**Background**
A university walking laboratory studies how the arch of the human foot stiffens and gives during a step. It needs a two-legged walking robot that moves in one plane on a treadmill and has feet with a working arch. Students will adjust and repair it with hand tools. Two are wanted a year.

**Goals**
- Walk at 0.25 m/s with a cycle of one second. There is no payload.
- Carry its whole weight on one leg, also on the toes at push-off.
- Joint travel of at least: hip 30° forward and 15° back; knee 0 to 55°; ankle 15° up and 25° down; arch 8° each way; toes 40° up.
- Reproduce separately the pull of the main leg muscles that cross one joint, of the three that cross two, and of the foot's plantar ligament, aponeurosis, toe flexor and toe extensor. Each must be adjustable, and hold like a spring once it is set. The two-joint ones are set only before a run.
- Record the angles of ankle, arch and toes, the load under heel, ball and toes, and a signal that follows the pull of ligament and aponeurosis.

**Constraints**
- The treadmill's two pairs of level steel guide bars, at 750 and 1,000 mm above the belt, stand 380 mm apart inside and keep the robot upright sideways.
- Height up to 1,250 mm; mass up to 13 kg.
- The laboratory supplies air at 600 kPa through an 8 mm hose. Electricity comes from an 11.1 V battery on board: at most 10 W, for 3 hours.
- A stop button must leave the robot limp. Two 8 mm tether ropes then catch it.
- Dry indoor use.
- Cost up to 9,000 euros each, parts and labour.
- The maker is a small builder of research equipment, with general machining, sheet work, printing, woodworking and electronics, and suppliers for castings, mouldings, composites, gears, springs, heat treatment and plating.

# The design

**What one step asks of each joint**

1. *Load cases.* I plan on 11 kg, so one leg carries 108 N. The guide bars take the sideways balance, so every joint is a plain pitch hinge.
   - Knee at 65°: it stands 240 × sin 32.5° = 129 mm off the line from hip to ankle, which needs 13.9 N m.
   - Ankle, with all weight on a toe pad 111 mm ahead: 12.0 N m.
   - Arch, same pad, 87 mm: 9.4 N m. Toe joint, 35 mm: 3.8 N m.
   - Hip, holding a leg of an estimated 2.9 kg at 35° with its centre about 340 mm down: 5.5 N m.

**Thirteen separate pulls for each leg**

2. *Air muscles.* Geared motors fail on power: one push-off of 12 N m through 25° in 0.2 s takes 26 W, against 10 W allowed. An air cylinder for 690 N at 0.6 MPa needs a 38 mm bore, and three lanes of pull must fit between cheeks 61 mm apart. A rubber tube in an 11 mm braid is about 16 mm across when part filled. I estimate its pull at 690 N long, 430 N at mid stroke and 200 N when 25% shorter, still to be tested. With its valve shut it is a spring.

3. *A 24 mm arm.* The knee's 65° is 1.13 rad, so a tendon at 24 mm moves 27.2 mm, just within 25% of a 110 mm muscle. An arm of 30 mm needs 34 mm, hence a 136 mm muscle. From the thigh's anchor plate to the knee axis there are 176 mm, of which end fittings take 56, so that won't go in. The tendon wraps a 44 mm drum between 78 mm flanges.
   - Knee: 690 N × 24 mm = 16.6 N m at 65°, where the muscle is longest.
   - Hip: 430 × 24 = 10.3 N m at mid stroke. At 35° forward the iliacus is 21% shorter and gives about 270 N, or 6.5 N m.
   - Ankle: soleus 10.3 N m, and the two sole wires that pass behind it add 2 × 288 N × 12.1 mm = 7.0 N m.

4. *Two-joint muscles.* Rectus femoris, hamstrings and gastrocnemius move at both ends. Their upper plugs have 8 mm stems that slide in spherical bushes, which tip into line with the tendon.

**Links that are pulled off centre**

5. *Thigh and shank.* The vastus hangs 29 mm before the link's middle: 690 × 29 = 20 N m. Two 8 mm stainless rods see 10 N m each, or 199 MPa of the about 240 that annealed 303 stands, if the side channels take nothing. Rods of 6 mm would see 472 MPa. In the shank, soleus, ligament and aponeurosis at full pull add up to 690 × 24 + 462 × (32 + 17.5) = 39 N m, or about 390 MPa in the rods alone, so there the channels must take their share. Whether their M2.5 end screws can pass it on has to be worked out before release; if not, the rods must be thicker. Links of 240 mm leave room for the muscles; links of 320 mm would make the robot 1,273 mm tall.

6. *Leg joints.* An 8 mm hardened shaft runs in two 698 ball bearings at hip and knee. The ankle rocks under steady pull and has plain flanged bushes. Outer cheeks are ABS backed by 1.5 mm aluminium straps. Inner cheeks hold the ball bearings, and are solid 6061.

7. *Straight knee.* A nose on the thigh's middle pulley carries a 16 mm rubber pad, which meets the shank's end block 49 mm below the axis. This pulley has a solid drum and haunches for the blow.

**A foot whose arch can be re-tuned**

8. *Three links.* A leaf-spring arch has one stiffness, and can't separate ligament from aponeurosis. So hindfoot, midfoot and toe are hinged, and 4 mm pins in curved slots stop arch and toe at both ends.

9. *Foot muscles on the shank.* They are 76 to 93 mm long between bindings, and arch and toe axes are only 61 mm apart. They pull through 1.2 mm steel rope, which breaks at 1,200 N against 462 N, over acetal sheaves. The ligament gives about 0.8 × 288 × 32 mm = 7.4 N m at the arch, and the aponeurosis more at 38 mm. The toe flexor gives 0.93 × 288 × 15 mm = 4.0 N m.

**Air, stop and battery**

10. *Twenty solenoid valves, six hand valves.* One coil per valve draws 27 mA. Twenty, with amplifiers (100 mA), dump valve (80) and logic (60), make 0.78 A, or 8.7 W. Valves for the six two-joint muscles would bring that to 10.5 W unless fewer coils were on at once, and cost more; those muscles are only set before a run. The 3.3 Ah battery lasts 4.2 hours.

11. *Limp on stop.* The button drops the coils and a normally closed dump valve, which vents the supply gallery. A non-return valve from each muscle's line lets all 26 empty into it.

**A trunk that slides between the bars**

12. *Open side panels.* Solid 10 mm ABS panels of 325 × 428 mm weigh 1.46 kg each. Routed rails and posts with stainless strips weigh about 0.35 kg. The solid pair would add 2.2 kg and take 11 kg to 13.2, over the limit.

13. *Two plates and rods.* The hips hang under the pelvis; the hip muscles hang from the shoulder plate, which also has two 10 mm tether eyes. The top member isn't meant as a handle, yet students will grip it, so the robot can be lifted by it. Its 5 mm plate of 7075 aluminium is screwed through to two of the trunk's rods. Gripped at one end, 132 mm outside a rod, it carries 114 N × 132 mm = 15 N m, or 194 MPa of the about 470 it stands, if the struts take nothing. A plate of 2 mm steel would see 1,210 MPa. A strut gripped in its middle pulls its two screws with an estimated 125 N each, so plate and struts are held by nuts, not by threads in ABS.

14. *Sensing.* Each foot has potentiometers at ankle, arch and toe, and three 500 N load cells. Four pressure sensors follow ligaments and aponeuroses. Leads and air tubes are led past hip and knee so that bending doesn't strain them.

**Making two a year**

No tooling pays at this number.
- Printed ABS: 16 pulleys, outer cheeks, clamps, struts and foot blocks. Milling the pulleys' pockets would cost far more time. Bush seats and shaft bores are reamed.
- Laser-cut plate: straps, anchors, pelvis, shoulder plate, top plate, midfoot and wire plates, with fits reamed and threads tapped.
- Laser-cut, then milled 6061: inner, foot and toe cheeks, whose seats for bearings and bushes need a mill.
- Turned: plugs, pins, sheaves and pads. Shafts are hardened and ground.
- Milled aluminium: end blocks from flat bar, and link channels from bought section.
- Routed ABS sheet: rails and posts.
- Bought: muscle hose, valves, bearings, bushes, sensors, battery and screws.

**Assembly and service**

1. Bind the muscles on their plugs and test them for leaks.
2. Press in bearings, bushes and dowels; build thighs and shanks with their muscles, and the feet.
3. Build the trunk upward from the pelvis.
4. Hang the legs and pass the shafts through. Only then screw the pulleys' forks to their end blocks, since the shaft lines them up.
5. Lay tendons and wires. Set each muscle's length, 3 mm either way, at its lower end, and lock it with a thin nut.
6. Fit sensors, tubes and leads; zero the ankles with the muscles vented.
7. Fit the panels and set them parallel, then screw the top plate through to the trunk's rods.
8. Load-test the top member: hang 6 kg from the pelvis, and lift the robot by the plate's middle and by each end.

A muscle comes out by its upper nut or tendon, its lower adjuster and one air union; the hip muscles have no union, and their tubes pull out at the valve. Hand tools: met for this, with hex keys and spanners; new foot wires need a crimping tool too.

**Check against the brief**

- 0.25 m/s and one-second cycle: to be tested; filling through 4 mm tubes decides it.
- Weight on one leg, with the muscles open to the supply: hip and knee met on estimated pulls. Ankle met near mid stroke: it needs 12.0 N m and has 17.3, or 13.8 while the toe flexor pulls the other way; at 30° down the soleus gives only about 300 N, which leaves 10.7 N m at most. With the heel that far up, the toe pad is 76 × cos 30° − 96 × sin 30° + 35 = 53 mm ahead and needs 5.7 N m; that end is to be tested. Arch and toe met near mid stroke with the aponeurosis, 7.4 + 8.8 = 16.2 N m against 9.4 and 4.0 + 3.5 = 7.5 against 3.8, to be tested at their ends.
- Travel: met. Hip 35° and 20°, knee 65°, ankle 20° and 30°, arch 10° each way, toes 45°.
- Separate, adjustable pulls: met, 13 a leg. They hold once set only as long as a shut muscle stays below the supply pressure; stretched beyond that, it loses air to the gallery. So each is shut at its longest: the controller sees to the twenty, and students shut the two-joint ones before a run with the joints at that end. By mid stroke its air has 2.4 times the room, so 0.7 MPa absolute falls to 0.29 and under a third of the pull is left. The controller therefore keeps one-joint leg muscles open to the supply while they bear weight, which takes at most 12 of the 16 coils that it allows. They still spring, but only their length then sets their pull, by 3 mm × 260 N / 13.75 mm = 57 N either way. Ligament and aponeurosis must be shut for their pressure to follow their pull, and then give only about 5 of the arch's 9.4 N m there, and 2 instead of 7 N m at the ankle. That leaves the ankle 10.3 + 2 − 3.5 = 8.8 N m at mid stroke while the toe flexor pulls. Its 12.0 N m are needed only with the hip over the toe pad, 111 mm ahead on a 480 mm leg, so with the ankle at least 13° up; there the soleus gives about 630 N, and the sum is 15.1 + 2 − 3.5 = 13.6 N m. At 30° down, 7.2 + 2 − 3.5 = 5.7 N m at most only equals the need, and at 11.6 kg misses the 6.0 needed: a stronger soleus, or a toe flexor eased as the heel rises, must be worked out first. How far the arch sinks, and whether the ankle holds as the heel rises, is to be tested. If the arch sinks onto its stops, ligament and aponeurosis need a thicker braid.
- Records: met for loads and pulls. All six angle readings have an estimated 2.4° of play either way, from one pin for all that lets the ankle's loaded shaft bend. That is a quarter of the arch's 10°, so angles stay open: arch and toes need a closer-fitting pin, which isn't in the model yet.
- Guide bars: met. The panels measure 370 mm, or 374 over screw heads. The 420 mm top plate passes above the bars, at 1,100 mm.
- Height: met, 1,113 mm with straight legs.
- Mass: met, 11 kg planned, and perhaps 0.6 kg more.
- Power and battery: met. With a coil on at every valve, the robot would take 8.7 W at the nominal 11.1 V, for 4.2 hours, but nearly 11 W at a fresh pack's 12.6 V. So the controller allows only 16 coils at once, which saves 4 × 0.39 = 1.6 W and leaves under 9.4 W, but may delay some muscles.
- Air supply, limp stop and tether: met by layout; emptying time to be tested. The force of a catch on the shoulder plate is still to be calculated.
- Dry indoor use: met; the joints are open.
- Cost: not costed, so 9,000 euros isn't shown; parts and labour must be priced before an order. Hand valves, printed pulleys and laser-cut plate serve it.

Weak spots: no stock valve bank combines these valves, so it must be made up from a plain manifold and separate parts. Neighbouring shank muscles touch when they swell, and may chafe; their holes in the anchor plate must move apart. The knee stop gives an estimated 3° at a full-speed blow.

To the buyer: the sums for the shank's end screws and for the ankle with the heel up, the top member's load test, and a check of the coil limit on a fresh pack, come before release. When each muscle is best shut can be settled in trial runs. Please say whether 57 N either way is enough adjustment for the open muscles; if not, they need pressure regulators.

design.py (build123d, millimetres) builds the pieces and their assembly, and ends with product, the parts list, where each made piece names the folder of its shop programs. Its other words: bodies: what moves as one, the first standing still; joins: how the copies of a body hold; joints: a tree, each at 0 in the pose drawn; flexible: thin and springy; stops: copies that meet at the end of a range; couples: gears, screws, belts and cables; cables: drawn only; order: each copy with the way it comes from, and how far; show: about six seconds of the product at work; yearly: how many are made in a year; spec: the ratings, loads, sizes and flows of such a product; drives: what moves each axis; balances: it walks, flies, swims or balances. Part 1 of 4:

FILE: design.py
"""Planar biped with 26 McKibben air muscles and three-link arched feet. It faces +x; its right side is -y."""

import math
from collections import defaultdict
from functools import cache

from build123d import *


# ---------------------------------------------------------------- skeleton and pose
LINK = 240                      # hip to knee, and knee to ankle
LEG_Y = 73                      # middle of a leg from the middle of the trunk
ARCH_X, ARCH_Z = 24, -64        # arch axis from the ankle
MID_LENGTH, MID_SLOPE = 61, 32  # arch axis to toe axis, and its fall
HEEL_SLOPE = 26
HEEL_PAD_X, TOE_PAD_X = -21, 35  # from the ankle; from the toe axis
PAD_R, PAD_HEIGHT, PAD_Z = 12, 11, -122  # PAD_Z: centre of the three pads below the ankle
# The straight knee has a stop, and arch and toe one at each end; the other ends come where a one-joint muscle's braid is at its full length
RANGE = {"hip": (-20, 35), "knee": (0, 65), "ankle": (-30, 20), "arch": (-10, 10), "toe": (0, 45)}
POSE = {"right": {"hip": -7.5, "knee": 0, "ankle": 9.5, "arch": -3.5, "toe": 1.5},
        "left": {"hip": 10.5, "knee": 0, "ankle": 3, "arch": 0, "toe": 0}}

# ---------------------------------------------------------------- screws
PITCH = {2: 0.4, 2.5: 0.45, 3: 0.5, 4: 0.7, 6: 0.75, 10: 1, 16: 1}
CLEAR = {2: 2.4, 2.5: 2.9, 3: 3.4, 4: 4.5}
PILOT, SMALL_PILOT = 2, 1.6     # for thread-forming screws of 2.5 and of 2 in ABS
GROUP = 6                       # side of the square on which four screws stand
DOWEL_D, DOWEL_AT, DOWEL_IN, DOWEL_HOLE = 2, 6, 5.5, 7  # two dowels beside those screws locate a cheek on its end block
DOWEL_SLIP_D = 2.02             # the dowels are tight in the block, and a slip fit in the light-alloy cheeks, which don't give as ABS does
# Screws and studs in metal threads have a dry locking patch, since liquid lockers crack ABS
LEAD_IN, EDGE, SHOULDER_EDGE = 0.4, 0.3, 0.2
END_PLAY = 0.1                  # along a joint's axis, at each side
CHEEK_PLAY = 0.2                # the same at hip, knee and ankle, where printed cheeks set it
SLIP = 0.01                     # by which a shaft is ground under its bearings' bore
ROLL_PLAY = 0.03                # by which a turned pin is under its reamed hole
PRESS = 0.05                    # by which seats in ABS are tight on bushes; their neighbours shut these in on both sides
BEARING_GRIP = 0.01             # by which a ball bearing's seat in light alloy is tight

# ---------------------------------------------------------------- leg joint; sizes across are from the middle of the leg
SHAFT_D, SHAFT_HALF, SHAFT_THREAD = 8, 45, 10
STEP_D, LEG_STEP_D, STEP_L = 6.5, 6.4, 1.4          # the shaft's inner end, which its screw clamps in the strap
BEARING_D, BEARING_W, BEARING_RING = 19, 6, 11.5    # ball bearing 698
BUSH_D, BUSH_L = 10, 19.8                           # plain bush 8 x 10 x 20 at the middle of its length's tolerance
DISC_R, RING_R, RING_HOLES = 22, 18, 12
RECESS_R, SHOULDER_BORE = DISC_R + 1.5, BEARING_D - 3   # in the inner cheek: room for the outer one's disc; under the bearing
INNER_IN, INNER_OUT = 30.5, 38
OUTER_IN, OUTER_OUT = 38.5, 43.5
NECK_W, NECK_ROOT_W, NECK_BLEND, NECK_SCREWS_R = 14, 21, 6, 30
NECK_THREAD = 8                                     # in the inner cheek
TONGUE_W, TONGUE_FROM = 12.8, 36
STRAP_T, STRAP_W, STRAP_HOLES_X = 1.5, 24, 6.5
STRAP_HOLES_DEPTH = 3.5                             # in the outer cheek, where they end short of its boss
SHAFT_L = SHAFT_HALF + OUTER_OUT + STEP_L
LANE = 20                       # three pulleys side by side
PULLEY_R, PULLEY_W, FLANGE_T, RIM_R, RIM_LEAD = 39, 19.5, 2, 32, (3, 0.75)
SPOKE_ROOT_T, SPOKE_ROOT_R = 4, 29.5                # the spokes thicken toward the drum
DRUM_R, DRUM_WALL, HUB_R, SPOKES, SPOKE_W = 22, 3, 8, 8, 5    # drum and hub
TANG_W, FORK_W, FORK_END, FORK_SCREW_R, FORK_SCREW_Y = 14, 25, 52, 46, 5
FORK_GAP, FORK_FLOAT = 0.2, 0.3                     # a fork floats on its end block until the shaft is in
TENDON_D = 4
TENDON_R = DRUM_R + TENDON_D / 2
KNEE_PAD_D, KNEE_PAD_FACE_D, KNEE_PAD_T, KNEE_PAD_R = 16, 13.4, 6, 49           # the knee stop's rubber buffer
NOSE_TIP_W, NOSE_W, NOSE_ROOT_W, NOSE_WIDEST_AT, NOSE_FILLET = 6, 14, 8, 30, 2
HAUNCH_W, HAUNCH_AT = 40, 33                        # where the kneecap pulley's fork runs out into its rim

# ---------------------------------------------------------------- thigh and shank
BLOCK_W, BLOCK_H, BLOCK_R, BLOCK_THREAD = 13, 17, 50, 9.5       # BLOCK_R: its middle from the joint axis
BLOCK_NEAR, BLOCK_FAR = BLOCK_R - BLOCK_H / 2, BLOCK_R + BLOCK_H / 2
HEAD_BORE_D, HEAD_BORE_DEPTH = 6, 3.5
CHANNEL_W, CHANNEL_H, CHANNEL_T, CHANNEL_FROM = 16, 12, 1.5, 39.5
CHANNEL_OUT = OUTER_OUT + STRAP_T + CHANNEL_T
BAY, BAYS, CELL_STEP = 31, 4, 12                                # a bay has two crossed cells, between pairs of holes
CELL, CELL_WEB, CELL_R, SMALL_HOLE, SMALL_HOLE_X = 10.6, 1.2, 0.8, 2, 2.5
CAP_W, CAP_H, CAP_T, CAP_L = 21, 12, 2, 19
CAP_OUT = CHANNEL_OUT + CAP_T
ANCHOR_T, ANCHOR_SPINE, ANCHOR_ARM, ANCHOR_BLEND = 5, 22, 15, 2  # anchor plates
ROD_D, LINK_ROD_D, ROD_Y, ROD_THREAD = 5, 8, 10, 9              # the link rods take the muscles' pull and its offset
LINK_ROD = LINK - 2 * BLOCK_FAR - ANCHOR_T
CLAMP_W, CLAMP_H, CLAMP_T, CLAMP_GAP, CLAMP_HOLES = 31, 15, 7.5, 0.6, 7
STAY_H, STAY_T = 6, 5                                           # the clamp's arms, which reach the channels
GUARD_L, GUARD_T, GUARD_TAB, GUARD_FOLD_R, GUARD_RISE, GUARD_R, GUARD_WRAP = 108, 0.5, (-7, 13), 2, 1, 9, 150

# ---------------------------------------------------------------- muscles
HOSE_D, FOOT_HOSE_D, HOSE_STEP, HOSE_NECK_D, HOSE_UPPER, HOSE_LOWER = 16, 15, 1.4, 12, 62, 55
BAND_D, BAND_L = 13, 13
BARB_D, BARB_GROOVE_D, BARB_GROOVES, GROOVE_W = 9, 8, (3, 8), 2
PLUG_D, PLUG_HEAD, PLUG_CONE, PLUG_NECK_D, AIR_BORE, TUBE_D = 13, 8, 3, 9, 3, 4
PLUG_TOP, PORT_D, PORT_DEPTH = PLUG_HEAD + PLUG_CONE, TUBE_D + 0.1, 6
STUD_L, STUD_RELIEF = 11.5, 1.5
STEM_D, STEM_L, EYE_D, EYE_IN = 7.95, 51, 4.2, 4.5
STEM_TOP = PLUG_HEAD + STEM_L
STEM_ROOM = 6                   # from a sliding plug's head to its bush at the end of the joint's range, which gives under load
SWIVEL_BORE, SWIVEL_D, SWIVEL_W, SWIVEL_BALL_D = 8, 16, 8, 13        # spherical plain bush with the sizes of ISO 12240-1 E 8
# A muscle's length is set, 3 mm either way, by an eye bolt or a wire terminal in its blind plug, and locked by a thin nut
TAIL_L, TAIL_THREAD, ADJUSTER_IN, ADJUSTER_OUT, THIN_NUT_H = 4, 12.5, 9, 5, 2
EYE_BOLT_L, EYE_BOLT_D, EYE_BOLT_W = 20, 8, 5                        # DIN 444 B M4 x 20
SWAGE_D, SWAGE_L = 3.5, 12
EXTENSION_D, EXTENSION_L = 10, 18
UNION_D, UNION_L = 9, 20
# Where each muscle hangs on its anchor plate: forward, inward. The foot's four hang over their grooves, staggered so that they have room to swell.
THIGH_MUSCLES = {"vastus": (29, -LANE), "popliteus": (-24, -LANE), "rectus femoris": (33, LANE), "hamstrings": (-30, LANE)}
FOOT_MUSCLES = {"plantar ligament": (-32, -28.9), "toe extensor": (17.5, -24.2), "aponeurosis": (-17.5, -16.9), "toe flexor": (32, -12.2)}
SHANK_MUSCLES = {"tibialis": (24, LANE), "soleus": (-24, LANE), "gastrocnemius": (-35, 0), **FOOT_MUSCLES}
HIP_MUSCLES = {"iliacus": (TENDON_R, -LANE), "gluteus": (-TENDON_R, 0)}
TWO_JOINT = ("rectus femoris", "hamstrings", "gastrocnemius")

# ---------------------------------------------------------------- foot
# The foot's joints only rock, under the wires' steady pull, so they run in flanged plain bushes 8 x 10 x 7.5
FOOT_BUSH_L, FOOT_FLANGE_D, FOOT_FLANGE_T, FOOT_SEAT_D, FOOT_BUSH_GRIP = 7.5, 15, 1, 15.5, 0.04
SIDE_W, SIDE_T, FOOT_RING_R = 29, 2, 11
FOOT_STEP_D, FOOT_SHAFT_HALF = STEP_D - 0.02, OUTER_IN + SIDE_T - 0.1    # the ends of the arch's and the toe's shaft sit in the midfoot plates
STOP_PIN_D, STOP_PLAY, ARCH_PIN_ANGLE = 4, 0.1, 60              # stop pins on the rings of holes, which run in the midfoot plates' slots
HEEL_L, HEEL_FROM, HEEL_ROLL_AT, HEEL_TIES_AT = 55, 15.5, 46, (38, 24)   # the tie plates: above, below
HEEL_ROLL_D, HEEL_ROLL_THREAD, HEEL_HUB_D, HEEL_HUB_W = 14, 7, 24, 24.4
FOOT_BLOCK_AT, MID_BLOCK_AT, MID_HOLES_AT, LINER_SCREWS_AT = 27, 25, 35, 41.5
COLLAR_W, COLLAR_FROM = 18, 41
GUIDE_X, GUIDE_Z, GUIDE_D, GUIDE_END_D, GUIDE_LUG_R = 22, -39, 8, 6, 6
TOE_DISC_R, TOE_L, TOE_PAD_FROM = 11, 37, 16
TIE_W, TIE_T, TIE_HOLES_X, TIE_THREAD, TIE_RISE = 13, 2, 3.2, 7, 1.5     # TIE_RISE: the midfoot's stands clear of the wire under it
WIRE_CLAMP_W, WIRE_CLAMP_T, WIRE_CLAMP_HOLES = 9.5, 1.5, 4.5
WIRE_PLATE_W, WIRE_PLATE_T, WIRE_PLATE_HOLES_X = 20, 3, 7
WIRE_END_X, WIRE_HOLE_D, WIRE_LUG_X, WIRE_LUG_SIDE = 16, 1.6, 13.8, 2.7  # from the toe's axis
CHEEK_MID = (INNER_IN + INNER_OUT) / 2
BALL_W, BALL_T, BALL_HOLES_X = 22, 3, 7.5
HEEL_POST_D, TOE_POST_D, INSERT_D, INSERT_L = 21, 19, 4, 4
CELL_D, CELL_H, CELL_STUD = 14, 6, 4                            # load cell
SEAT_Z = PAD_Z - PAD_R + PAD_HEIGHT + CELL_H                    # where the load cells sit
TOE_X = MID_LENGTH * math.cos(math.radians(MID_SLOPE))
TOE_Z = -MID_LENGTH * math.sin(math.radians(MID_SLOPE))
WIRE_D, WIRE_STOP_D, WIRE_STOP_L = 1.2, 3.6, 5                  # steel rope 7 x 19, which breaks at 1,200 N; it runs only on sheaves of 17 diameters or more
LOOP_SLEEVE_L, LOOP_SLEEVE_AT = 9, 24
WIRE_STEP = 5
WIRE_Y = {name: END_PLAY - INNER_IN + (k + 0.5) * WIRE_STEP for k, name in enumerate(FOOT_MUSCLES)}
FOOT_SHEAVE = dict(d=26, w=10, root=23, groove_w=7, bore=SHAFT_D + 0.1)
ANKLE_SHEAVE = dict(d=36, w=4.8, root=23, groove_w=2.8, bore=SHAFT_D + 0.1)
GUIDE_SHEAVE = dict(d=23, w=15, root=19.2, groove_w=2.8, bore=GUIDE_END_D + 0.1)
HEEL_SHEAVE = dict(d=24, w=9, root=20.8, groove_w=6, bore=HEEL_ROLL_D + 0.1)         # a wire that has gone slack finds its wide groove again
TOE_DRUM = dict(d=31.6, w=15, root=28.8, groove_w=2, bore=SHAFT_D + 0.1, grooves=(-WIRE_STEP, 0, WIRE_STEP))
THIMBLE = dict(d=17, w=4.8, root=13.8, groove_w=2, bore=SHAFT_D + 0.1)
PIN_HEAD_D, PIN_HEAD_H, PIN_FLATS, PIN_D, PIN_L, PIN_FLAT, PIN_THREAD, PIN_RUN_OUT = 10, 2.5, 8, 4, 7, 1.5, 8, 1.2
PIN_FLOAT = 0.35                # by which the stub can slide along its flat in the rotor, as the ankle's shaft bends and its end dips
POT_D, POT_T, POT_LID, POT_ROTOR_D = 11, 2.2, 0.4, 7
BRACKET_W, BRACKET_TOP, BRACKET_END, BRACKET_PAD, BRACKET_IN, BRACKET_T, BRACKET_SCREWS = 19, 18, 37, 25, 46, 6.5, (3.5, -31)
BOARD_TIE_AT, BOARD_TIE_W = 24, 1.8
HOLDER_W, HOLDER_FROM, HOLDER_END, HOLDER_IN, HOLDER_OUT = 15, 17, 34, 44, 48

# ---------------------------------------------------------------- trunk; heights are above the hip axis
PLATE_T, PLATE_HALF, ARM_W = 5, 150, 36
PELVIS_TOP = BLOCK_FAR + PLATE_T
RAIL_Z, RAIL_STEP = 57, 210
STRUT_H, STRUT_LAP, STRUT_W, STRUT_FLANGE, STRUT_FROM = 13, 8, 30, 10, 124
STRUT_HOLES = [(x, y) for x in (-9, 9) for y in (131, 143)]
SHOULDER_TOP = RAIL_Z + RAIL_STEP + STRUT_H / 2 - STRUT_LAP
SHOULDER_UNDER = SHOULDER_TOP - PLATE_T
TRUNK_ROD = SHOULDER_UNDER - PELVIS_TOP
LOWER_RODS = [(x, y) for x in (-10, 10) for y in (-100, 100)]
UPPER_RODS = [(x, y) for x in (-5.5, 5.5) for y in (-64, 64)]
SHOULDER_FRONT, SHOULDER_BACK, SHOULDER_WING, SHOULDER_DECK = 31, -54, 104, 62
MANIFOLD_X, MANIFOLD_W = (-26, 2), 56
MANIFOLD_HOLES = [(x, y) for x in (-19, -5) for y in (-20, 20)]
VALVE_FRONT, VALVE_L, VALVE_T, VALVE_STEP, VALVE_FIRST, VALVE_GAP = 30, 110, 7.5, 8, 71, 9
OUTLET_D, OUTLET_L, COIL_Y = 7, 5, 32
BRANCH_L, BRANCH_STEP = 12, 9
HAND_VALVE, HAND_VALVE_Y, HAND_VALVE_Z, HAND_OUTLET = (22, 12, 14), 14, (76, 90, 104), 5     # on the manifold's back
DUMP_BODY, DUMP_COIL, RELIEF_AT, NIPPLE_D, NIPPLE_L = (15, 32, 20), (15, 24, 18), (-19, 30), 10, 8
AMP_X, AMP_W, AMP_Y, AMP_H, AMP_HOLES_Y = (-42, -21.5), 18.5, (-58, 40), 62, (-45, 34)
BATTERY_X, BATTERY_L, BATTERY_H, BATTERY_R, BATTERY_MAT, STRAP_SLOT = (3, 25), 104, 64, 3, 2, (5, 14)
CLIP_WALL, CLIP_DEPTH, CLIP_LIP, CLIP_BASE, CLIP_POST, CLIP_SCREWS_X = 2.5, 9, 3, 8, (8, 34), 6.5
CLIP_PLAY, CLIP_LEAD_IN, CLIP_POST_LEAD_IN = 1, 1.5, (3, 6)     # a soft pack is up to 1 mm over its size
FOAM_T, FOAM_H, FOAM_REACH = 1.5, 6, 6                          # foam tape round the pack's ends takes up that play
SWITCH_AT, LEAD_HOLES, LEAD_HOLE_D = (-24, 95), [(-4.5, -42), (-4.5, 42)], 12
STOP_Y, STOP_Z, STOP_D, STOP_HOLE_D, STOP_HEAD_D, STOP_DEPTH = 52, 18, 16, 16.2, 30, 33  # the stop button faces the open back of the frame
ANGLE_H, ANGLE_W, ANGLE_T, ANGLE_L, ANGLE_HOLES = 30, 20, 3, 22, [(9, -5), (9, 5)]
TETHER_Y, TETHER_D = 84, 10
CARRIER_T, CARRIER_W, CARRIER_Z, CARRIER_SCREW_Y, CARRIER_THREAD = 3, 124, (239, 338), 56, 6
BOARD_T, BOARD_GAP, BOARD_HOLE = 1.6, 5, 2.7
CONTROLLER = dict(w=100, h=38, holes=[(x, y) for x in (-46, 46) for y in (-15, 15)])
DRIVER = dict(w=104, h=44, holes=[(x, y) for x in (-48, 48) for y in (-18, 18)])
CONTROLLER_Z, DRIVER_Z = 313, 267
PRESSURE_BOARD = dict(w=36, h=56, holes=[(x, y) for x in (-14, 14) for y in (-24, 24)])
POT_BOARD = dict(w=18, h=33, holes=[(x, y) for x in (-5.5, 5.5) for y in (-1, -12.5)])
POT_BOARD_DROP, POT_WIRES_Y = 8, -6.2                           # its middle below the ankle axis; its plug from its middle
STAND_Y, STAND_T, STAND_BOSS, STAND_SCREWS_X = -104, 5, 2, 9.5
SENSOR_D, SENSOR_L, SENSORS_Z = 7, 14, (11, 20, 29, 38)

# ---------------------------------------------------------------- side panels and top member
PANEL_L, PANEL_Y, BAR_D, RAIL_H, POST_W = 325, 185, 10, 8, 7
LAP_L, LAP_T, CORNER_SCREWS, ROUTED_R = 15, 4, (151.5, 157.5), 1.6
BOSS_L, CENTRE_SCREWS = 42, (-17, -4, 4, 17)
RAIL_SCREWS = [s * x for s in (-1, 1) for x in (11, 33, 88, 143)]
POST_SCREWS = [s * z for s in (-1, 1) for z in (24, 95, 187)]
TAB_AT, TAB_L, TAB_W, TAB_HOLE_STEP = 56, 32, 5, 8
STRIP_W, STRIP_T, RAIL_STRIP, POST_STRIP = 8, 2, 294, 384
SPACER_H = (STRUT_H - RAIL_H) / 2
TOP_Z = RAIL_Z + 2 * RAIL_STEP
TOP_HALF, TOP_WEB, TOP_FLANGE_W, TOP_FLANGE_T, TOP_SCREWS_X = 74, 14, 56, 8, 24
TOP_BOSS, TOP_SPACER, TOP_BLEND, TOP_ROOT_BLEND = (24, 16), 3.5, 20, 6
TOP_PLATE_W, TOP_PLATE_L, TOP_PLATE_T, TOP_EYE, TOP_PLATE_HOLES = 22, 420, 5, (10, 20), (-150, 150)
TOP_BAR_D, TOP_BAR_L, TOP_BAR_X, TOP_TIES = 7, 330, 7, (-12, 12, 118, 138)

UP = (Align.CENTER, Align.CENTER, Align.MIN)
DOWN = (Align.CENTER, Align.CENTER, Align.MAX)
UNDERSIDE = Plane((0, 0, 0), z_dir=(0, 0, -1))


# ================================================================ features that many pieces share
def level(z):
    return Plane.XY.offset(z)


def square(x=0, y=0, side=GROUP):
    return [(x + i * side / 2, y + k * side / 2) for i in (-1, 1) for k in (-1, 1)]


def dowels(y=0):
    return [(0, y + s * DOWEL_AT) for s in (-1, 1)]


def polar(r, angle, x=0, y=0):
    return x + r * math.cos(math.radians(angle)), y + r * math.sin(math.radians(angle))


def ring(r, x=0, y=0):
    return [polar(r, k * 360 / RING_HOLES, x, y) for k in range(RING_HOLES)]


def along(angle, spots, x=0, y=0):
    """Spots given along and across a line that leaves (x, y) at that angle."""
    return [polar(v, angle + 90, *polar(u, angle, x, y)) for u, v in spots]


def bores(plane, spots, d, depth):
    """Round holes from a face inward."""
    with BuildSketch(plane) as holes:
        with Locations(*spots):
            Circle(d / 2)
    extrude(holes.sketch, amount=-depth, dir=plane.z_dir, mode=Mode.SUBTRACT)


def tapped(plane, spots, d, depth):
    """Blind threads, and the tap drill's run-on."""
    bores(plane, spots, d, depth)
    bores(plane, spots, d - PITCH[d], depth + 2 * PITCH[d])


def seat(z, spot, d, depth, way=1):
    """A bore with its lead-in, from the face at z; way -1 from underneath."""
    with Locations(Pos(*spot, z) * Rot(90 - 90 * way, 0, 0)):
        Cylinder(d / 2, depth, align=DOWN, mode=Mode.SUBTRACT)
        Cone(d / 2, d / 2 + LEAD_IN, LEAD_IN, align=DOWN, mode=Mode.SUBTRACT)


def turned(*corners):
    """A turned body from its half section: (diameter, z)."""
    with BuildSketch(Plane.XZ) as section:
        Polygon(*[(d / 2, z) for d, z in corners], align=None)
    revolve(section.sketch, axis=Axis.Z)


def shaft_end(step, length):
    """Diameter and depth from the end: a shaft's step, and its shoulder."""
    d = SHAFT_D - SLIP
    return [(step - 2 * EDGE, 0), (step, EDGE), (step, length), (d - 2 * SHOULDER_EDGE, length), (d, length + SHOULDER_EDGE)]


def both_sides(*corners, mode=Mode.ADD):
    """An outline that is symmetric about Y, from its right half: (width, y), rising."""
    Polygon(*[(w / 2, y) for w, y in corners], *[(-w / 2, y) for w, y in corners[::-1]], align=None, mode=mode)


def sector(centre, r, t, start, angle):
    """The section of a bend."""
    with BuildSketch(mode=Mode.PRIVATE) as bend:
        with BuildLine():
            inner, outer = CenterArc(centre, r, start, angle), CenterArc(centre, r + t, start, angle)
            Line(inner @ 0, outer @ 0)
            Line(inner @ 1, outer @ 1)
        make_face()
    return bend.sketch


def on_circle(sketch, r, x=0, y=0):
    """The corners where a neck leaves a disc."""
    return [v for v in sketch.vertices() if abs(math.hypot(v.X - x, v.Y - y) - r) < 0.01 and v.Y < y - 1]


def face_at(axis, value):
    """The plane of a side face, looking outward; its first coordinate is the other level one, its second is z."""
    way = 1 if value > 0 else -1
    if axis == "x":
        return Plane((value, 0, 0), x_dir=(0, way, 0), z_dir=(way, 0, 0))
    return Plane((0, value, 0), x_dir=(-way, 0, 0), z_dir=(0, way, 0))


# ================================================================ leg joint: Z is the joint axis, -Y points along the link
def pulley_body(pocketed=True):
    half = PULLEY_W / 2
    with BuildPart() as pulley:
        with BuildSketch() as window:
            Circle(RIM_R)
            Circle(DRUM_R, mode=Mode.SUBTRACT)
            with PolarLocations(RIM_R / 2, SPOKES):
                Rectangle(RIM_R + 2, SPOKE_W, mode=Mode.SUBTRACT)
            fillet(window.vertices(), 2.5)
        flange = [(2 * DRUM_R, half - SPOKE_ROOT_T), (2 * SPOKE_ROOT_R, half - FLANGE_T), (2 * (PULLEY_R - RIM_LEAD[0]), half - FLANGE_T),
                  (2 * PULLEY_R, half - FLANGE_T + RIM_LEAD[1]), (2 * PULLEY_R, half), (0, half)]
        turned(*[(d, -z) for d, z in flange[::-1]], *flange)
        extrude(window.sketch, amount=half, both=True, mode=Mode.SUBTRACT)
        with BuildSketch() as drum:
            Circle(DRUM_R)
            both_sides((FORK_W, -FORK_END), (FORK_W, -PULLEY_R + 2), (TANG_W, -RIM_R + 2), (TANG_W, 0))
            gap = BLOCK_W + FORK_GAP
            both_sides((gap + 2, -FORK_END), (gap, 1 - FORK_END), (gap, FORK_FLOAT - BLOCK_NEAR), mode=Mode.SUBTRACT)
        extrude(drum.sketch, amount=half, both=True)
        if pocketed:
            with BuildSketch() as pockets:
                Circle(DRUM_R - DRUM_WALL)
                Circle(HUB_R, mode=Mode.SUBTRACT)
                with PolarLocations(DRUM_R / 2, SPOKES):
                    Rectangle(DRUM_R, DRUM_WALL, mode=Mode.SUBTRACT)
            extrude(pockets.sketch, amount=half, both=True, mode=Mode.SUBTRACT)
        side = face_at("x", FORK_W / 2)
        with BuildSketch(side) as slots, Locations(*[(-FORK_SCREW_R, s * FORK_SCREW_Y) for s in (-1, 1)]):
            SlotCenterToCenter(FORK_FLOAT, CLEAR[2.5])
        extrude(slots.sketch, amount=-FORK_W, dir=side.z_dir, mode=Mode.SUBTRACT)
        bores(side, [(-TENDON_R - 1, 0)], TENDON_D + 1, FORK_W)  # the tendon passes through the tang in the middle of the drum, and is knotted against it
        seat(half, (0, 0), BUSH_D - PRESS, PULLEY_W)
    return pulley.part


@cache
def make_pulley():
    return pulley_body()


@cache
def make_kneecap_pulley():
    """Its nose stands before the shank's end block and stops the knee at straight; a web, a solid drum and haunches take the blow to the fork"""
    face, tip = BLOCK_W / 2 + KNEE_PAD_T, KNEE_PAD_R + KNEE_PAD_D / 2
    with BuildPart() as pulley:
        add(pulley_body(pocketed=False))
        with BuildSketch() as nose:
            Polygon((SPOKE_W / 2, HUB_R), (SPOKE_W / 2, PULLEY_R), (-face, PULLEY_R), (-face, tip), (-face - NOSE_TIP_W, tip),
                    (-face - NOSE_W, NOSE_WIDEST_AT), (-face - NOSE_ROOT_W, 0), align=None)
            fillet(nose.vertices().sort_by_distance((-face, PULLEY_R, 0))[0], NOSE_FILLET)
        extrude(nose.sketch, amount=PULLEY_W / 2, both=True)
        with BuildSketch() as haunches:
            Polygon((FORK_W / 2, -FORK_SCREW_R + CLEAR[2.5]), (HAUNCH_W / 2, -HAUNCH_AT), (TANG_W / 2, -RIM_R + 2), (TANG_W / 2, -PULLEY_R), align=None)
            mirror(about=Plane.YZ)
        extrude(haunches.sketch, amount=PULLEY_W / 2, both=True)
    return pulley.part


@cache
def make_outer_cheek():
    with BuildPart() as cheek:
        with BuildSketch(level(OUTER_IN)) as outline:
            Circle(DISC_R)
            both_sides((TONGUE_W, -BLOCK_FAR), (TONGUE_W, -CHANNEL_FROM), (NECK_W, -TONGUE_FROM), (NECK_ROOT_W, -RING_R))
            fillet(on_circle(outline, DISC_R), NECK_BLEND)
        extrude(amount=OUTER_OUT - OUTER_IN)
        with Locations((0, -(TONGUE_FROM + BLOCK_FAR) / 2, INNER_IN)):
            Box(TONGUE_W, BLOCK_FAR - TONGUE_FROM, OUTER_IN - INNER_IN, align=UP)
        with Locations((0, 0, INNER_OUT + CHEEK_PLAY)):  # a ramped boss leads the other link in, and faces its bearing's inner ring
            Cone(BEARING_RING / 2, BEARING_RING / 2 + 2, OUTER_IN - INNER_OUT - CHEEK_PLAY, align=UP)
        top = level(OUTER_OUT)
        bores(top, ring(RING_R), PILOT, OUTER_OUT - OUTER_IN)
        bores(top, [(s * STRAP_HOLES_X, 0) for s in (-1, 1)], PILOT, STRAP_HOLES_DEPTH)
        bores(top, square(0, -BLOCK_R), CLEAR[2.5], OUTER_OUT - INNER_IN)
        bores(top, dowels(-BLOCK_R), DOWEL_D, OUTER_OUT - INNER_IN)
        seat(OUTER_OUT, (0, 0), SHAFT_D, OUTER_OUT - INNER_OUT)
    return cheek.part


@cache
def make_inner_cheek():
    """Of light alloy, since no strap backs its neck against the pulleys' side force on the shaft."""
    with BuildPart() as cheek:
        with BuildSketch(level(INNER_IN)) as outline:
            Circle(DISC_R)
            both_sides((TONGUE_W, -BLOCK_FAR), (TONGUE_W, -CHANNEL_FROM), (NECK_W, -TONGUE_FROM), (NECK_W, 0))
            fillet(on_circle(outline, DISC_R), NECK_BLEND)
        extrude(amount=INNER_OUT - INNER_IN)
        with BuildSketch(Plane.XZ):
            Polygon((DISC_R - LEAD_IN, INNER_OUT), (DISC_R + LEAD_IN, INNER_OUT - 2 * LEAD_IN), (DISC_R + LEAD_IN, INNER_OUT), align=None)
        revolve(axis=Axis.Z, revolution_arc=180, mode=Mode.SUBTRACT)  # a lead-in on the half that enters the other link
        with BuildSketch(level(INNER_OUT)):
            add(outline.sketch_local)
            Circle(RECESS_R, mode=Mode.SUBTRACT)
        extrude(amount=OUTER_OUT - INNER_OUT)
        bores(level(INNER_OUT), ring(RING_R), SMALL_HOLE, INNER_OUT - INNER_IN)
        tapped(level(OUTER_OUT), square(0, -NECK_SCREWS_R), 2.5, NECK_THREAD)
        bores(level(OUTER_OUT), square(0, -BLOCK_R), CLEAR[2.5], OUTER_OUT - INNER_IN)
        bores(level(OUTER_OUT), dowels(-BLOCK_R), DOWEL_SLIP_D, OUTER_OUT - INNER_IN)
        seat(INNER_OUT, (0, 0), BEARING_D - BEARING_GRIP, BEARING_W)
        bores(level(INNER_OUT), [(0, 0)], SHOULDER_BORE, INNER_OUT - INNER_IN)  # the shoulder touches the outer ring only
    return cheek.part


def cheek_strap(bore):
    with BuildPart() as strap:
        with BuildSketch() as outline:
            Circle(DISC_R - 0.5)
            Rectangle(STRAP_W, 2 * DISC_R, mode=Mode.INTERSECT)
            both_sides((TONGUE_W, -BLOCK_FAR), (TONGUE_W, -CHANNEL_FROM), (NECK_W, -TONGUE_FROM), (NECK_W + 2, -DISC_R - 4), (STRAP_W, -RING_R), (STRAP_W, 0))
            fillet([v for v in outline.vertices() if v.Y > RING_R / 2 or -TONGUE_FROM + 1 < v.Y <= -RING_R], 4)
        extrude(amount=STRAP_T)
        top = level(STRAP_T)
        bores(top, [p for p in ring(RING_R) if abs(p[0]) < STRAP_W / 2] + [(s * STRAP_HOLES_X, 0) for s in (-1, 1)], SMALL_HOLE, STRAP_T)
        bores(top, square(0, -BLOCK_R), CLEAR[2.5], STRAP_T)
        bores(top, dowels(-BLOCK_R), DOWEL_D, STRAP_T)
        bores(top, [(0, 0)], bore, STRAP_T)
    return strap.part


@cache
def make_strap():
    return cheek_strap(SHAFT_D)


@cache
def make_inner_strap():
    return cheek_strap(STEP_D)


@cache
def make_neck_plate():
    with BuildPart() as plate:
        with BuildSketch():
            both_sides((TONGUE_W, -BLOCK_FAR), (TONGUE_W, -CHANNEL_FROM), (NECK_W, -TONGUE_FROM), (NECK_W, -DISC_R - 1.5))
            with Locations(*square(0, -BLOCK_R), *square(0, -NECK_SCREWS_R)):
                Circle(CLEAR[2.5] / 2, mode=Mode.SUBTRACT)
            with Locations(*dowels(-BLOCK_R)):
                Circle(CLEAR[2] / 2, mode=Mode.SUBTRACT)
        extrude(amount=STRAP_T)
    return plate.part


def tapped_rod(d, length, thread, depth):
    with BuildPart() as rod:
        Cylinder(d / 2, length, align=UP)
        chamfer(rod.edges().filter_by(GeomType.CIRCLE), EDGE)
        tapped(level(length), [(0, 0)], thread, depth)
        tapped(UNDERSIDE, [(0, 0)], thread, depth)
    return rod.part


@cache
def make_leg_shaft():
    """Hardened, and ground to g6 for the bearings; Z = 0 is its inner end"""
    with BuildPart() as shaft:
        turned((0, 0), *shaft_end(LEG_STEP_D, STEP_L), (SHAFT_D - SLIP, SHAFT_L - EDGE), (SHAFT_D - SLIP - 2 * EDGE, SHAFT_L), (0, SHAFT_L))
        for face in (UNDERSIDE, level(SHAFT_L)):
            tapped(face, [(0, 0)], 4, SHAFT_THREAD)
    return shaft.part


# ================================================================ thigh and shank
def end_block_holes():
    """Places of the threads across the block, and of the bores for the rods' screws."""
    return [(lane + s * FORK_SCREW_Y, BLOCK_R - FORK_SCREW_R) for lane, s in ((-LANE, 1), (0, -1), (0, 1), (LANE, -1))], [(0, -ROD_Y), (0, ROD_Y)]


@cache
def make_end_block():
    """Y runs across the leg; +Z faces the joint."""
    across, upright = end_block_holes()
    with BuildPart() as block:
        Box(BLOCK_W, 2 * INNER_IN, BLOCK_H)
        for s in (-1, 1):
            tapped(face_at("y", s * INNER_IN), square(), 2.5, BLOCK_THREAD)
            bores(face_at("y", s * INNER_IN), dowels(), DOWEL_D, DOWEL_HOLE)
        bores(face_at("x", BLOCK_W / 2), across, 2.5, BLOCK_W)
        bores(level(BLOCK_H / 2), upright, CLEAR[3], BLOCK_H)
        bores(level(BLOCK_H / 2), upright, HEAD_BORE_D, HEAD_BORE_DEPTH)
    return block.part


def channel_pattern():
    """Along the channel from its middle: the crossed cells, and the pairs of small holes between the bays."""
    bays = [(k - (BAYS - 1) / 2) * BAY for k in range(BAYS)]
    return [b + s * CELL_STEP / 2 for b in bays for s in (-1, 1)], [s * BAY for s in (-1, 1)] + [s * (BAYS * BAY / 2 - 2) for s in (-1, 1)]


STAY_SCREWS = [(s * SMALL_HOLE_X, 0) for s in (-1, 1)]


def cell_window():
    """The corners of one of a cell's four triangles."""
    tip = CELL_WEB / math.sqrt(2)
    return [(tip, 0), (CELL / 2, tip - CELL / 2), (CELL / 2, CELL / 2 - tip)]


def channel_section(w, h, t):
    with BuildSketch(Plane.XZ) as section:
        Rectangle(w, h, align=(Align.CENTER, Align.MAX))
        with Locations((0, -t)):
            Rectangle(w - 2 * t, h, align=(Align.CENTER, Align.MAX), mode=Mode.SUBTRACT)
    return section.sketch


@cache
def make_channel():
    """Its web's outer face is Z = 0; Y runs along the link from its middle."""
    cells, pairs = channel_pattern()
    with BuildSketch() as window:
        Polygon(*cell_window(), align=None)
        fillet(window.vertices(), CELL_R)  # the cutter rounds the corners
    with BuildPart() as channel:
        extrude(channel_section(CHANNEL_W, CHANNEL_H, CHANNEL_T), amount=LINK / 2 - CHANNEL_FROM, both=True)
        with BuildSketch():
            with Locations(*[(0, y) for y in cells]):
                with PolarLocations(0, 4):
                    add(window.sketch)
        extrude(amount=-CHANNEL_T, mode=Mode.SUBTRACT)
        bores(level(0), [(s * SMALL_HOLE_X, y) for y in pairs for s in (-1, 1)], SMALL_HOLE, CHANNEL_T)
        bores(level(0), STAY_SCREWS, CLEAR[2], CHANNEL_T)
        bores(level(0), square(0, LINK / 2 - BLOCK_R) + square(0, BLOCK_R - LINK / 2), CLEAR[2.5], CHANNEL_T)
    return channel.part


CAP_HOLES = square(0, BLOCK_FAR - CAP_L / 2 - BLOCK_R)


@cache
def make_cap():
    with BuildPart() as cap:
        extrude(channel_section(CAP_W, CAP_H, CAP_T), amount=CAP_L / 2, both=True)
        bores(level(0), CAP_HOLES, CLEAR[2.5], CAP_T)
    return cap.part


def anchor_plate(muscles):
    """The muscles hang from its arms; the stems of those that cross two joints slide in swivel bushes."""
    with BuildPart() as plate:
        with BuildSketch():
            Rectangle(ANCHOR_SPINE, 2 * LANE)
            for name, (x, y) in muscles.items():
                root = max(y, -LANE)
                with Locations((x / 2, (root + y) / 2)):
                    SlotCenterToCenter(math.hypot(x, y - root), ANCHOR_ARM, rotation=math.degrees(math.atan2(y - root, x)))
                if name in TWO_JOINT:
                    with Locations((x, y)):
                        Circle(ANCHOR_SPINE / 2)
            offset(amount=ANCHOR_BLEND)  # out and back again, which rounds the inside corners
            offset(amount=-ANCHOR_BLEND)
        extrude(amount=ANCHOR_T / 2, both=True)
        top = level(ANCHOR_T / 2)
        bores(top, [(0, -ROD_Y), (0, ROD_Y)], CLEAR[3], ANCHOR_T)
        for name, spot in muscles.items():
            bores(top, [spot], SWIVEL_D if name in TWO_JOINT else CLEAR[4], ANCHOR_T)
    return plate.part


@cache
def make_thigh_anchor():
    return anchor_plate(THIGH_MUSCLES)


@cache
def make_shank_anchor():
    return anchor_plate(SHANK_MUSCLES)


@cache
def make_link_rod():
    return tapped_rod(LINK_ROD_D, LINK_ROD, 3, ROD_THREAD)


@cache
def make_rod_clamp():
    """Half of the clamp that braces a link's two rods against its channels, and in the thigh carries the tube guard; the rods lie along Y at Z = 0."""
    with BuildPart() as clamp:
        with Locations((0, 0, CLAMP_GAP / 2)):
            Box(CLAMP_W, CLAMP_H, CLAMP_T, align=UP)
        fillet(clamp.edges().filter_by(Axis.Z), 1.5)
        reach = CHANNEL_OUT - CHANNEL_T
        with Locations((0, 0, CLAMP_GAP / 2)):
            Box(2 * reach, STAY_H, STAY_T, align=UP)
        for s in (-1, 1):
            bores(face_at("x", s * reach), [(0, SMALL_HOLE_X)], SMALL_PILOT, 8)
        bores(face_at("y", CLAMP_H / 2), [(-ROD_Y, 0), (ROD_Y, 0)], LINK_ROD_D, CLAMP_H)
        bores(level(CLAMP_T + CLAMP_GAP), square(side=CLAMP_HOLES), CLEAR[2.5], CLAMP_T + CLAMP_GAP)
    return clamp.part


@cache
def make_tube_guard():
    """A clear shield round the tubes in the thigh. Its tab lies on the rod clamp at Z = 0; Y runs along the link."""
    knee = (GUARD_TAB[1], GUARD_T + GUARD_FOLD_R)
    centre = (knee[0] + GUARD_FOLD_R + GUARD_T + GUARD_R, knee[1] + GUARD_RISE)
    with BuildPart() as guard:
        with BuildSketch(Plane.XZ):
            Polygon((GUARD_TAB[0], 0), (knee[0], 0), (knee[0], GUARD_T), (GUARD_TAB[0], GUARD_T), align=None)
            add(sector(knee, GUARD_FOLD_R, GUARD_T, -90, 90))
        extrude(amount=CLAMP_H / 2, both=True)
        with BuildSketch(Plane.XZ):
            with Locations((knee[0] + GUARD_FOLD_R, knee[1])):
                Rectangle(GUARD_T, GUARD_RISE, align=(Align.MIN, Align.MIN))
            add(sector(centre, GUARD_R, GUARD_T, 180 - GUARD_WRAP, GUARD_WRAP))
        extrude(amount=GUARD_L / 2, both=True)
        bores(level(GUARD_T), square(side=CLAMP_HOLES), CLEAR[2.5], GUARD_T)
    return guard.part


# ================================================================ muscles: Z runs up the muscle from the outer edge of a binding
def barb(way):
    """The grooved end that the hose is bound on, from its tip to its shoulder."""
    corners = [(0, BAND_L), (BARB_D - 1, BAND_L), (BARB_D, BAND_L - 0.5)]
    for z in BARB_GROOVES[::-1]:
        corners += [(BARB_D, z + GROOVE_W), (BARB_GROOVE_D, z + GROOVE_W), (BARB_GROOVE_D, z), (BARB_D, z)]
    return [(d, way * z) for d, z in corners + [(BARB_D, 0)]]


def stud(z):
    """M4, with its relief, standing on a shoulder at z."""
    return [(3, z), (3, z + STUD_RELIEF), (4, z + STUD_RELIEF), (4, z + STUD_L - 0.5), (3, z + STUD_L), (0, z + STUD_L)]


def ported_plug(end):
    with BuildPart() as plug:
        turned(*barb(-1), (PLUG_D, 0), *end)
        bores(Plane((0, 0, -BAND_L), z_dir=(0, 0, -1)), [(0, 0)], AIR_BORE, BAND_L + PLUG_HEAD / 2 + 1)
        bores(face_at("x", PLUG_D / 2), [(0, PLUG_HEAD / 2)], PORT_D, PORT_DEPTH)  # the 4 mm tube is glued in here
        with Locations(Pos(PLUG_D / 2 - PORT_DEPTH, 0, PLUG_HEAD / 2) * Rot(0, -90, 0)):
            Cone(PORT_D / 2, 0, 0.3 * PORT_D, align=UP, mode=Mode.SUBTRACT)
    return plug.part


@cache
def make_fixed_plug():
    return ported_plug([(PLUG_D, PLUG_HEAD), (PLUG_NECK_D, PLUG_TOP), *stud(PLUG_TOP)])


@cache
def make_sliding_plug():
    with BuildPart() as plug:
        add(ported_plug([(PLUG_D, PLUG_HEAD - EDGE), (PLUG_D - 2 * EDGE, PLUG_HEAD), (STEM_D, PLUG_HEAD), (STEM_D, STEM_TOP - 0.5), (STEM_D - 1, STEM_TOP), (0, STEM_TOP)]))
        bores(face_at("x", STEM_D / 2), [(0, STEM_TOP - EYE_IN)], EYE_D, STEM_D)
    return plug.part


@cache
def make_blind_plug():
    with BuildPart() as plug:
        turned(*barb(1), (PLUG_D, 0), (PLUG_D, 0.5 - TAIL_L), (PLUG_D - 1, -TAIL_L), (0, -TAIL_L))
        tapped(UNDERSIDE.offset(TAIL_L), [(0, 0)], 4, TAIL_THREAD)
    return plug.part


@cache
def make_extension():
    with BuildPart() as extension:
        turned((0, 0), (EXTENSION_D - 1, 0), (EXTENSION_D, 0.5), (EXTENSION_D, EXTENSION_L - 0.5), (EXTENSION_D - 1, EXTENSION_L), *stud(EXTENSION_L))
        tapped(UNDERSIDE, [(0, 0)], 4, STUD_L + 1.5)
    return extension.part


# A muscle is one hose, which swells as it shortens; it is drawn part filled, as two lengths of which one runs into the other
@cache
def hose_upper(d):
    inner = d - HOSE_STEP
    with BuildPart() as hose:
        turned((BARB_D, 0), (HOSE_NECK_D, 0), (HOSE_NECK_D, -BAND_L), (d, -BAND_L - 3), (d, -BAND_L - HOSE_UPPER + 6),
               (inner + 0.5, -BAND_L - HOSE_UPPER), (inner + 0.1, -BAND_L - HOSE_UPPER), (inner + 0.1, -BAND_L - 4), (BARB_D, -BAND_L - 4))
    return hose.part


@cache
def hose_lower(d):
    inner = d - HOSE_STEP
    with BuildPart() as hose:
        turned((BARB_D, 0), (HOSE_NECK_D, 0), (HOSE_NECK_D, BAND_L), (inner, BAND_L + 2), (inner, BAND_L + HOSE_LOWER), (BARB_D, BAND_L + HOSE_LOWER))
    return hose.part


EYE_BOLT_END = EYE_BOLT_L - ADJUSTER_IN + EYE_BOLT_D / 2


@cache
def make_eye_bolt():
    """Z = 0 is the blind plug's face."""
    centre = ADJUSTER_IN - EYE_BOLT_L
    with BuildPart() as bolt:
        turned((0, centre), (4, centre), (4, ADJUSTER_IN - 0.5), (3, ADJUSTER_IN), (0, ADJUSTER_IN))
        with Locations((0, 0, centre)):
            Cylinder(EYE_BOLT_D / 2, EYE_BOLT_W, rotation=(0, 90, 0))
        bores(face_at("x", EYE_BOLT_W / 2), [(0, centre)], TENDON_D, EYE_BOLT_W)
    return bolt.part


@cache
def make_wire_terminal():
    """Swaged on a foot's wire; Z = 0 is the blind plug's face."""
    end = -ADJUSTER_OUT - SWAGE_L
    with BuildPart() as terminal:
        turned((0, -ADJUSTER_OUT - 1), (WIRE_D, -ADJUSTER_OUT - 1), (WIRE_D, end), (SWAGE_D - 1, end), (SWAGE_D, end + 1), (SWAGE_D, -ADJUSTER_OUT),
               (4, -ADJUSTER_OUT), (4, ADJUSTER_IN - 0.5), (3, ADJUSTER_IN), (0, ADJUSTER_IN))
    return terminal.part


@cache
def make_swivel_bush():
    """Its ball tips with the stem, into line with the tendon, so that the stem can't cock; ring and ball are drawn as one"""
    rim = math.sqrt(SWIVEL_BALL_D ** 2 - SWIVEL_W ** 2)
    with BuildPart() as bush:
        half = [(SWIVEL_BORE + 0.05, SWIVEL_W / 2), (rim, SWIVEL_W / 2), (SWIVEL_BALL_D - 1, ANCHOR_T / 2), (SWIVEL_D + PRESS, ANCHOR_T / 2)]
        turned(*[(d, -z) for d, z in half], *half[::-1])
    return bush.part


@cache
def sleeve(d, bore, length):
    with BuildPart() as tube:
        turned((bore, 0), (d, 0), (d, length), (bore, length))
    return tube.part


@cache
def make_union():
    with BuildPart() as union:
        half = [(TUBE_D, UNION_L / 2), (UNION_D - 1, UNION_L / 2), (UNION_D - 1, 8.5), (6, 8.5), (6, 7.5), (UNION_D, 7.5), (UNION_D, 2), (UNION_D - 1.5, 1)]
        turned(*[(d, -z) for d, z in half], *half[::-1])
    return union.part


# ================================================================ foot: side pieces have Z outward, as at the leg joints
HEEL_ANGLE = 180 + HEEL_SLOPE
HEEL_ROLL = polar(HEEL_ROLL_AT, HEEL_ANGLE, ARCH_X, ARCH_Z)
ARCH_PIN, TOE_PIN = polar(FOOT_RING_R, ARCH_PIN_ANGLE - MID_SLOPE, ARCH_X, ARCH_Z), (0, -FOOT_RING_R)
ANKLE_FLANGE, FOOT_FLANGE = INNER_OUT, OUTER_IN - END_PLAY  # the outer faces of the bushes' flanges
BRACKET_HOLES = [(s * BRACKET_SCREWS[0], BRACKET_SCREWS[1]) for s in (-1, 1)]
CHEEK_SCREWS = square(0, -BLOCK_R) + along(HEEL_ANGLE, square(FOOT_BLOCK_AT), ARCH_X, ARCH_Z)
# The threads in a cheek's edges: place, and the angle at which the edge faces
HEEL_TIE_THREADS = [(spot, HEEL_ANGLE + s * 90) for s, at in zip((-1, 1), HEEL_TIES_AT)
                    for spot in along(HEEL_ANGLE, [(at + k * TIE_HOLES_X, s * SIDE_W / 2) for k in (-1, 1)], ARCH_X, ARCH_Z)]
TOE_DOWELS = [(y, -FOOT_BLOCK_AT) for _, y in dowels()]
TOE_TIE_THREADS = [((s * BLOCK_H / 2, k * WIRE_PLATE_HOLES_X - FOOT_BLOCK_AT), 90 - 90 * s) for s in (-1, 1) for k in (-1, 1)]


def bush_seat(spot, flange):
    bores(level(INNER_OUT), [spot], FOOT_SEAT_D, INNER_OUT - flange + FOOT_FLANGE_T)
    seat(flange - FOOT_FLANGE_T, spot, BUSH_D, FOOT_BUSH_L)


def edge_threads(threads):
    for spot, angle in threads:
        tapped(Plane((*spot, CHEEK_MID), z_dir=(*polar(1, angle), 0)), [(0, 0)], 2.5, TIE_THREAD)

def foot_cheek():
    """Ankle disc, neck and heel link in one, of light alloy, since its neck passes the ankle's whole torque; X is forward."""
    arch, guide = (ARCH_X, ARCH_Z), (GUIDE_X, GUIDE_Z)
    with BuildPart() as cheek:
        with BuildSketch(level(INNER_IN)) as outline:
            Circle(DISC_R)
            both_sides((COLLAR_W, ARCH_Z - 6), (COLLAR_W, -COLLAR_FROM), (NECK_W, 2 - COLLAR_FROM), (NECK_W, 0))
            fillet(on_circle(outline, DISC_R), NECK_BLEND)
            with Locations(polar(HEEL_L / 2, HEEL_ANGLE, *arch)):
                RectangleRounded(HEEL_L, SIDE_W, 1.5, rotation=HEEL_ANGLE)
            with Locations(arch):
                Circle(SIDE_W / 2)
            Polygon((0, ARCH_Z), (GUIDE_X, ARCH_Z), (GUIDE_X, GUIDE_Z + GUIDE_LUG_R), (0, GUIDE_Z + GUIDE_LUG_R), align=None)
            with Locations(guide):
                Circle(GUIDE_LUG_R)
            fillet([v for v in outline.vertices() if abs(v.X - NECK_W / 2) < 0.01 and abs(v.Y - GUIDE_Z - GUIDE_LUG_R) < 0.01], NECK_BLEND / 2)
        extrude(amount=INNER_OUT - INNER_IN)
        top, deep = level(INNER_OUT), INNER_OUT - INNER_IN
        for spots, d in ((ring(RING_R), SMALL_HOLE), (BRACKET_HOLES, 2.5), (CHEEK_SCREWS, CLEAR[2.5]), (dowels(-BLOCK_R), DOWEL_SLIP_D),
                         ([ARCH_PIN], STOP_PIN_D), ([guide], GUIDE_END_D), ([HEEL_ROLL], HEEL_ROLL_D)):
            bores(top, spots, d, deep)
        edge_threads(HEEL_TIE_THREADS)
        bush_seat((0, 0), ANKLE_FLANGE)
        bush_seat(arch, FOOT_FLANGE)
    return cheek.part


@cache
def make_foot_cheek_right():
    return foot_cheek()


@cache
def make_foot_cheek_left():
    with BuildPart() as cheek:
        add(mirror(foot_cheek(), about=Plane.YZ, mode=Mode.PRIVATE))
    return cheek.part


@cache
def make_heel_plate():
    with BuildPart() as plate:
        with BuildSketch():
            with Locations((0, -(HEEL_FROM + HEEL_L) / 2)):
                RectangleRounded(SIDE_W, HEEL_L - HEEL_FROM, 1.5)
            with Locations(*square(0, -FOOT_BLOCK_AT), *square(0, -HEEL_ROLL_AT)):
                Circle(CLEAR[2.5] / 2, mode=Mode.SUBTRACT)
        extrude(amount=SIDE_T)
    return plate.part


MID_AXES = [(0, 0), (0, -MID_LENGTH)]
# Angles on the midfoot plate's two rings of holes: the ends of each stop pin's way, and the threads for the plates that lock the foot in a comparison trial.
# While the foot walks free, short screws stand in those threads, and end clear of the cheeks.
STOP_WAYS = [[ARCH_PIN_ANGLE - 90 - limit for limit in RANGE["arch"][::-1]], [MID_SLOPE - 90 + limit for limit in RANGE["toe"]]]
LOCKING_SCREWS = [polar(FOOT_RING_R, angle, *axis) for axis, angles in zip(MID_AXES, ((30,), (90, 150))) for angle in angles]


@cache
def make_midfoot_plate():
    """Carries the shafts of arch and toe; the ends of its two slots are their stops. +X is up."""
    inset, slot = math.degrees(STOP_PLAY / FOOT_RING_R), STOP_PIN_D + 2 * STOP_PLAY
    with BuildPart() as plate:
        with BuildSketch():
            with Locations((0, -MID_LENGTH / 2)):
                SlotCenterToCenter(MID_LENGTH, SIDE_W, rotation=90)
            for axis, (start, end) in zip(MID_AXES, STOP_WAYS):
                with BuildLine(mode=Mode.PRIVATE) as way:
                    CenterArc(axis, FOOT_RING_R, start + inset, end - start - 2 * inset)
                SlotArc(way.edge(), slot, mode=Mode.SUBTRACT)
                with Locations(*[p for p in ring(FOOT_RING_R, *axis) if way.edge().distance_to((*p, 0)) > slot + 1]):
                    Circle(SMALL_HOLE / 2, mode=Mode.SUBTRACT)
            with Locations(*[(s * GROUP / 2, -MID_HOLES_AT) for s in (-1, 1)]):
                Circle(SMALL_HOLE / 2, mode=Mode.SUBTRACT)
            with Locations(*square(0, -MID_BLOCK_AT), *[(s * GROUP / 2, -LINER_SCREWS_AT) for s in (-1, 1)]):
                Circle(CLEAR[2.5] / 2, mode=Mode.SUBTRACT)
            with Locations(*MID_AXES):
                Circle(STEP_D / 2, mode=Mode.SUBTRACT)
        extrude(amount=SIDE_T)
    return plate.part


@cache
def make_midfoot_liner():
    """Lies inside the midfoot plate, and reaches under the toe joint to carry the ball of the foot; X is forward from the arch."""
    wide, thick, floor = SIDE_W / 2, OUTER_IN - INNER_IN, SEAT_Z + BALL_T - ARCH_Z
    rear, front, high = wide + 2, MID_LENGTH - wide, wide + TIE_RISE
    with BuildPart() as liner:
        with BuildSketch() as outline:
            Polygon(*along(-MID_SLOPE, [(front, 0), (front, high), (rear, high), (rear, -wide), (rear + 8, -wide - 3)]), (TOE_X - BALL_W / 2, floor),
                    (TOE_X + BALL_W / 2, floor), (TOE_X + BALL_W / 2, TOE_Z - BLOCK_H / 2 - 1), (TOE_X, TOE_Z - BLOCK_H / 2 - 1), align=None)
            fillet(outline.vertices().sort_by(Axis.X)[:3], 1.5)
            with Locations((TOE_X, TOE_Z)):
                Circle(TOE_DISC_R + 0.7, mode=Mode.SUBTRACT)
        extrude(amount=thick / 2, both=True)
        top = level(thick / 2)
        bores(top, along(-MID_SLOPE, square(MID_BLOCK_AT)), CLEAR[2.5], thick)
        bores(top, along(-MID_SLOPE, [(LINER_SCREWS_AT, s * GROUP / 2) for s in (-1, 1)]), PILOT, thick)
        edge = Plane((*along(-MID_SLOPE, [(MID_BLOCK_AT, high)])[0], 0), x_dir=(*polar(1, -MID_SLOPE), 0), z_dir=(*polar(1, 90 - MID_SLOPE), 0))
        bores(edge, [(-TIE_HOLES_X, 0), (TIE_HOLES_X, 0)], PILOT, 7)
        bores(Plane((TOE_X, floor, 0), x_dir=(1, 0, 0), z_dir=(0, -1, 0)), [(-BALL_HOLES_X, 0), (BALL_HOLES_X, 0)], PILOT, 6)
    return liner.part


@cache
def make_toe_cheek():
    top = INNER_OUT + SIDE_T
    with BuildPart() as cheek:
        with BuildSketch(level(INNER_IN)):
            Circle(TOE_DISC_R)
            both_sides((BLOCK_H, -TOE_L), (BLOCK_H, 0))
        extrude(amount=INNER_OUT - INNER_IN)
        with BuildSketch(level(INNER_OUT)):
            both_sides((BLOCK_H, -TOE_L), (BLOCK_H, -TOE_PAD_FROM))
        extrude(amount=SIDE_T)
        for spots, d in ((square(0, -FOOT_BLOCK_AT), CLEAR[2.5]), (TOE_DOWELS, DOWEL_SLIP_D), ([TOE_PIN], STOP_PIN_D)):
            bores(level(top), spots, d, top - INNER_IN)
        edge_threads(TOE_TIE_THREADS)
        bush_seat((0, 0), FOOT_FLANGE)
    return cheek.part


def end_holes(x, y=CHEEK_MID):
    return [(k * x, s * y) for k in (-1, 1) for s in (-1, 1)]


TIE_HOLES, WIRE_PLATE_HOLES, BALL_HOLES = end_holes(TIE_HOLES_X), end_holes(WIRE_PLATE_HOLES_X), end_holes(BALL_HOLES_X, (INNER_IN + OUTER_IN) / 2)


@cache
def make_tie_plate():
    with BuildPart() as plate:
        with BuildSketch():
            RectangleRounded(TIE_W, 2 * INNER_OUT, 1.5)
            with Locations(*TIE_HOLES, (0, -ROD_Y), (0, ROD_Y)):
                Circle(CLEAR[2.5] / 2, mode=Mode.SUBTRACT)
            with Locations(*square(0, -LANE, WIRE_CLAMP_HOLES), *square(0, LANE, WIRE_CLAMP_HOLES)):
                Circle(2 / 2, mode=Mode.SUBTRACT)  # M2 for the wire clamps
        extrude(amount=TIE_T)
    return plate.part
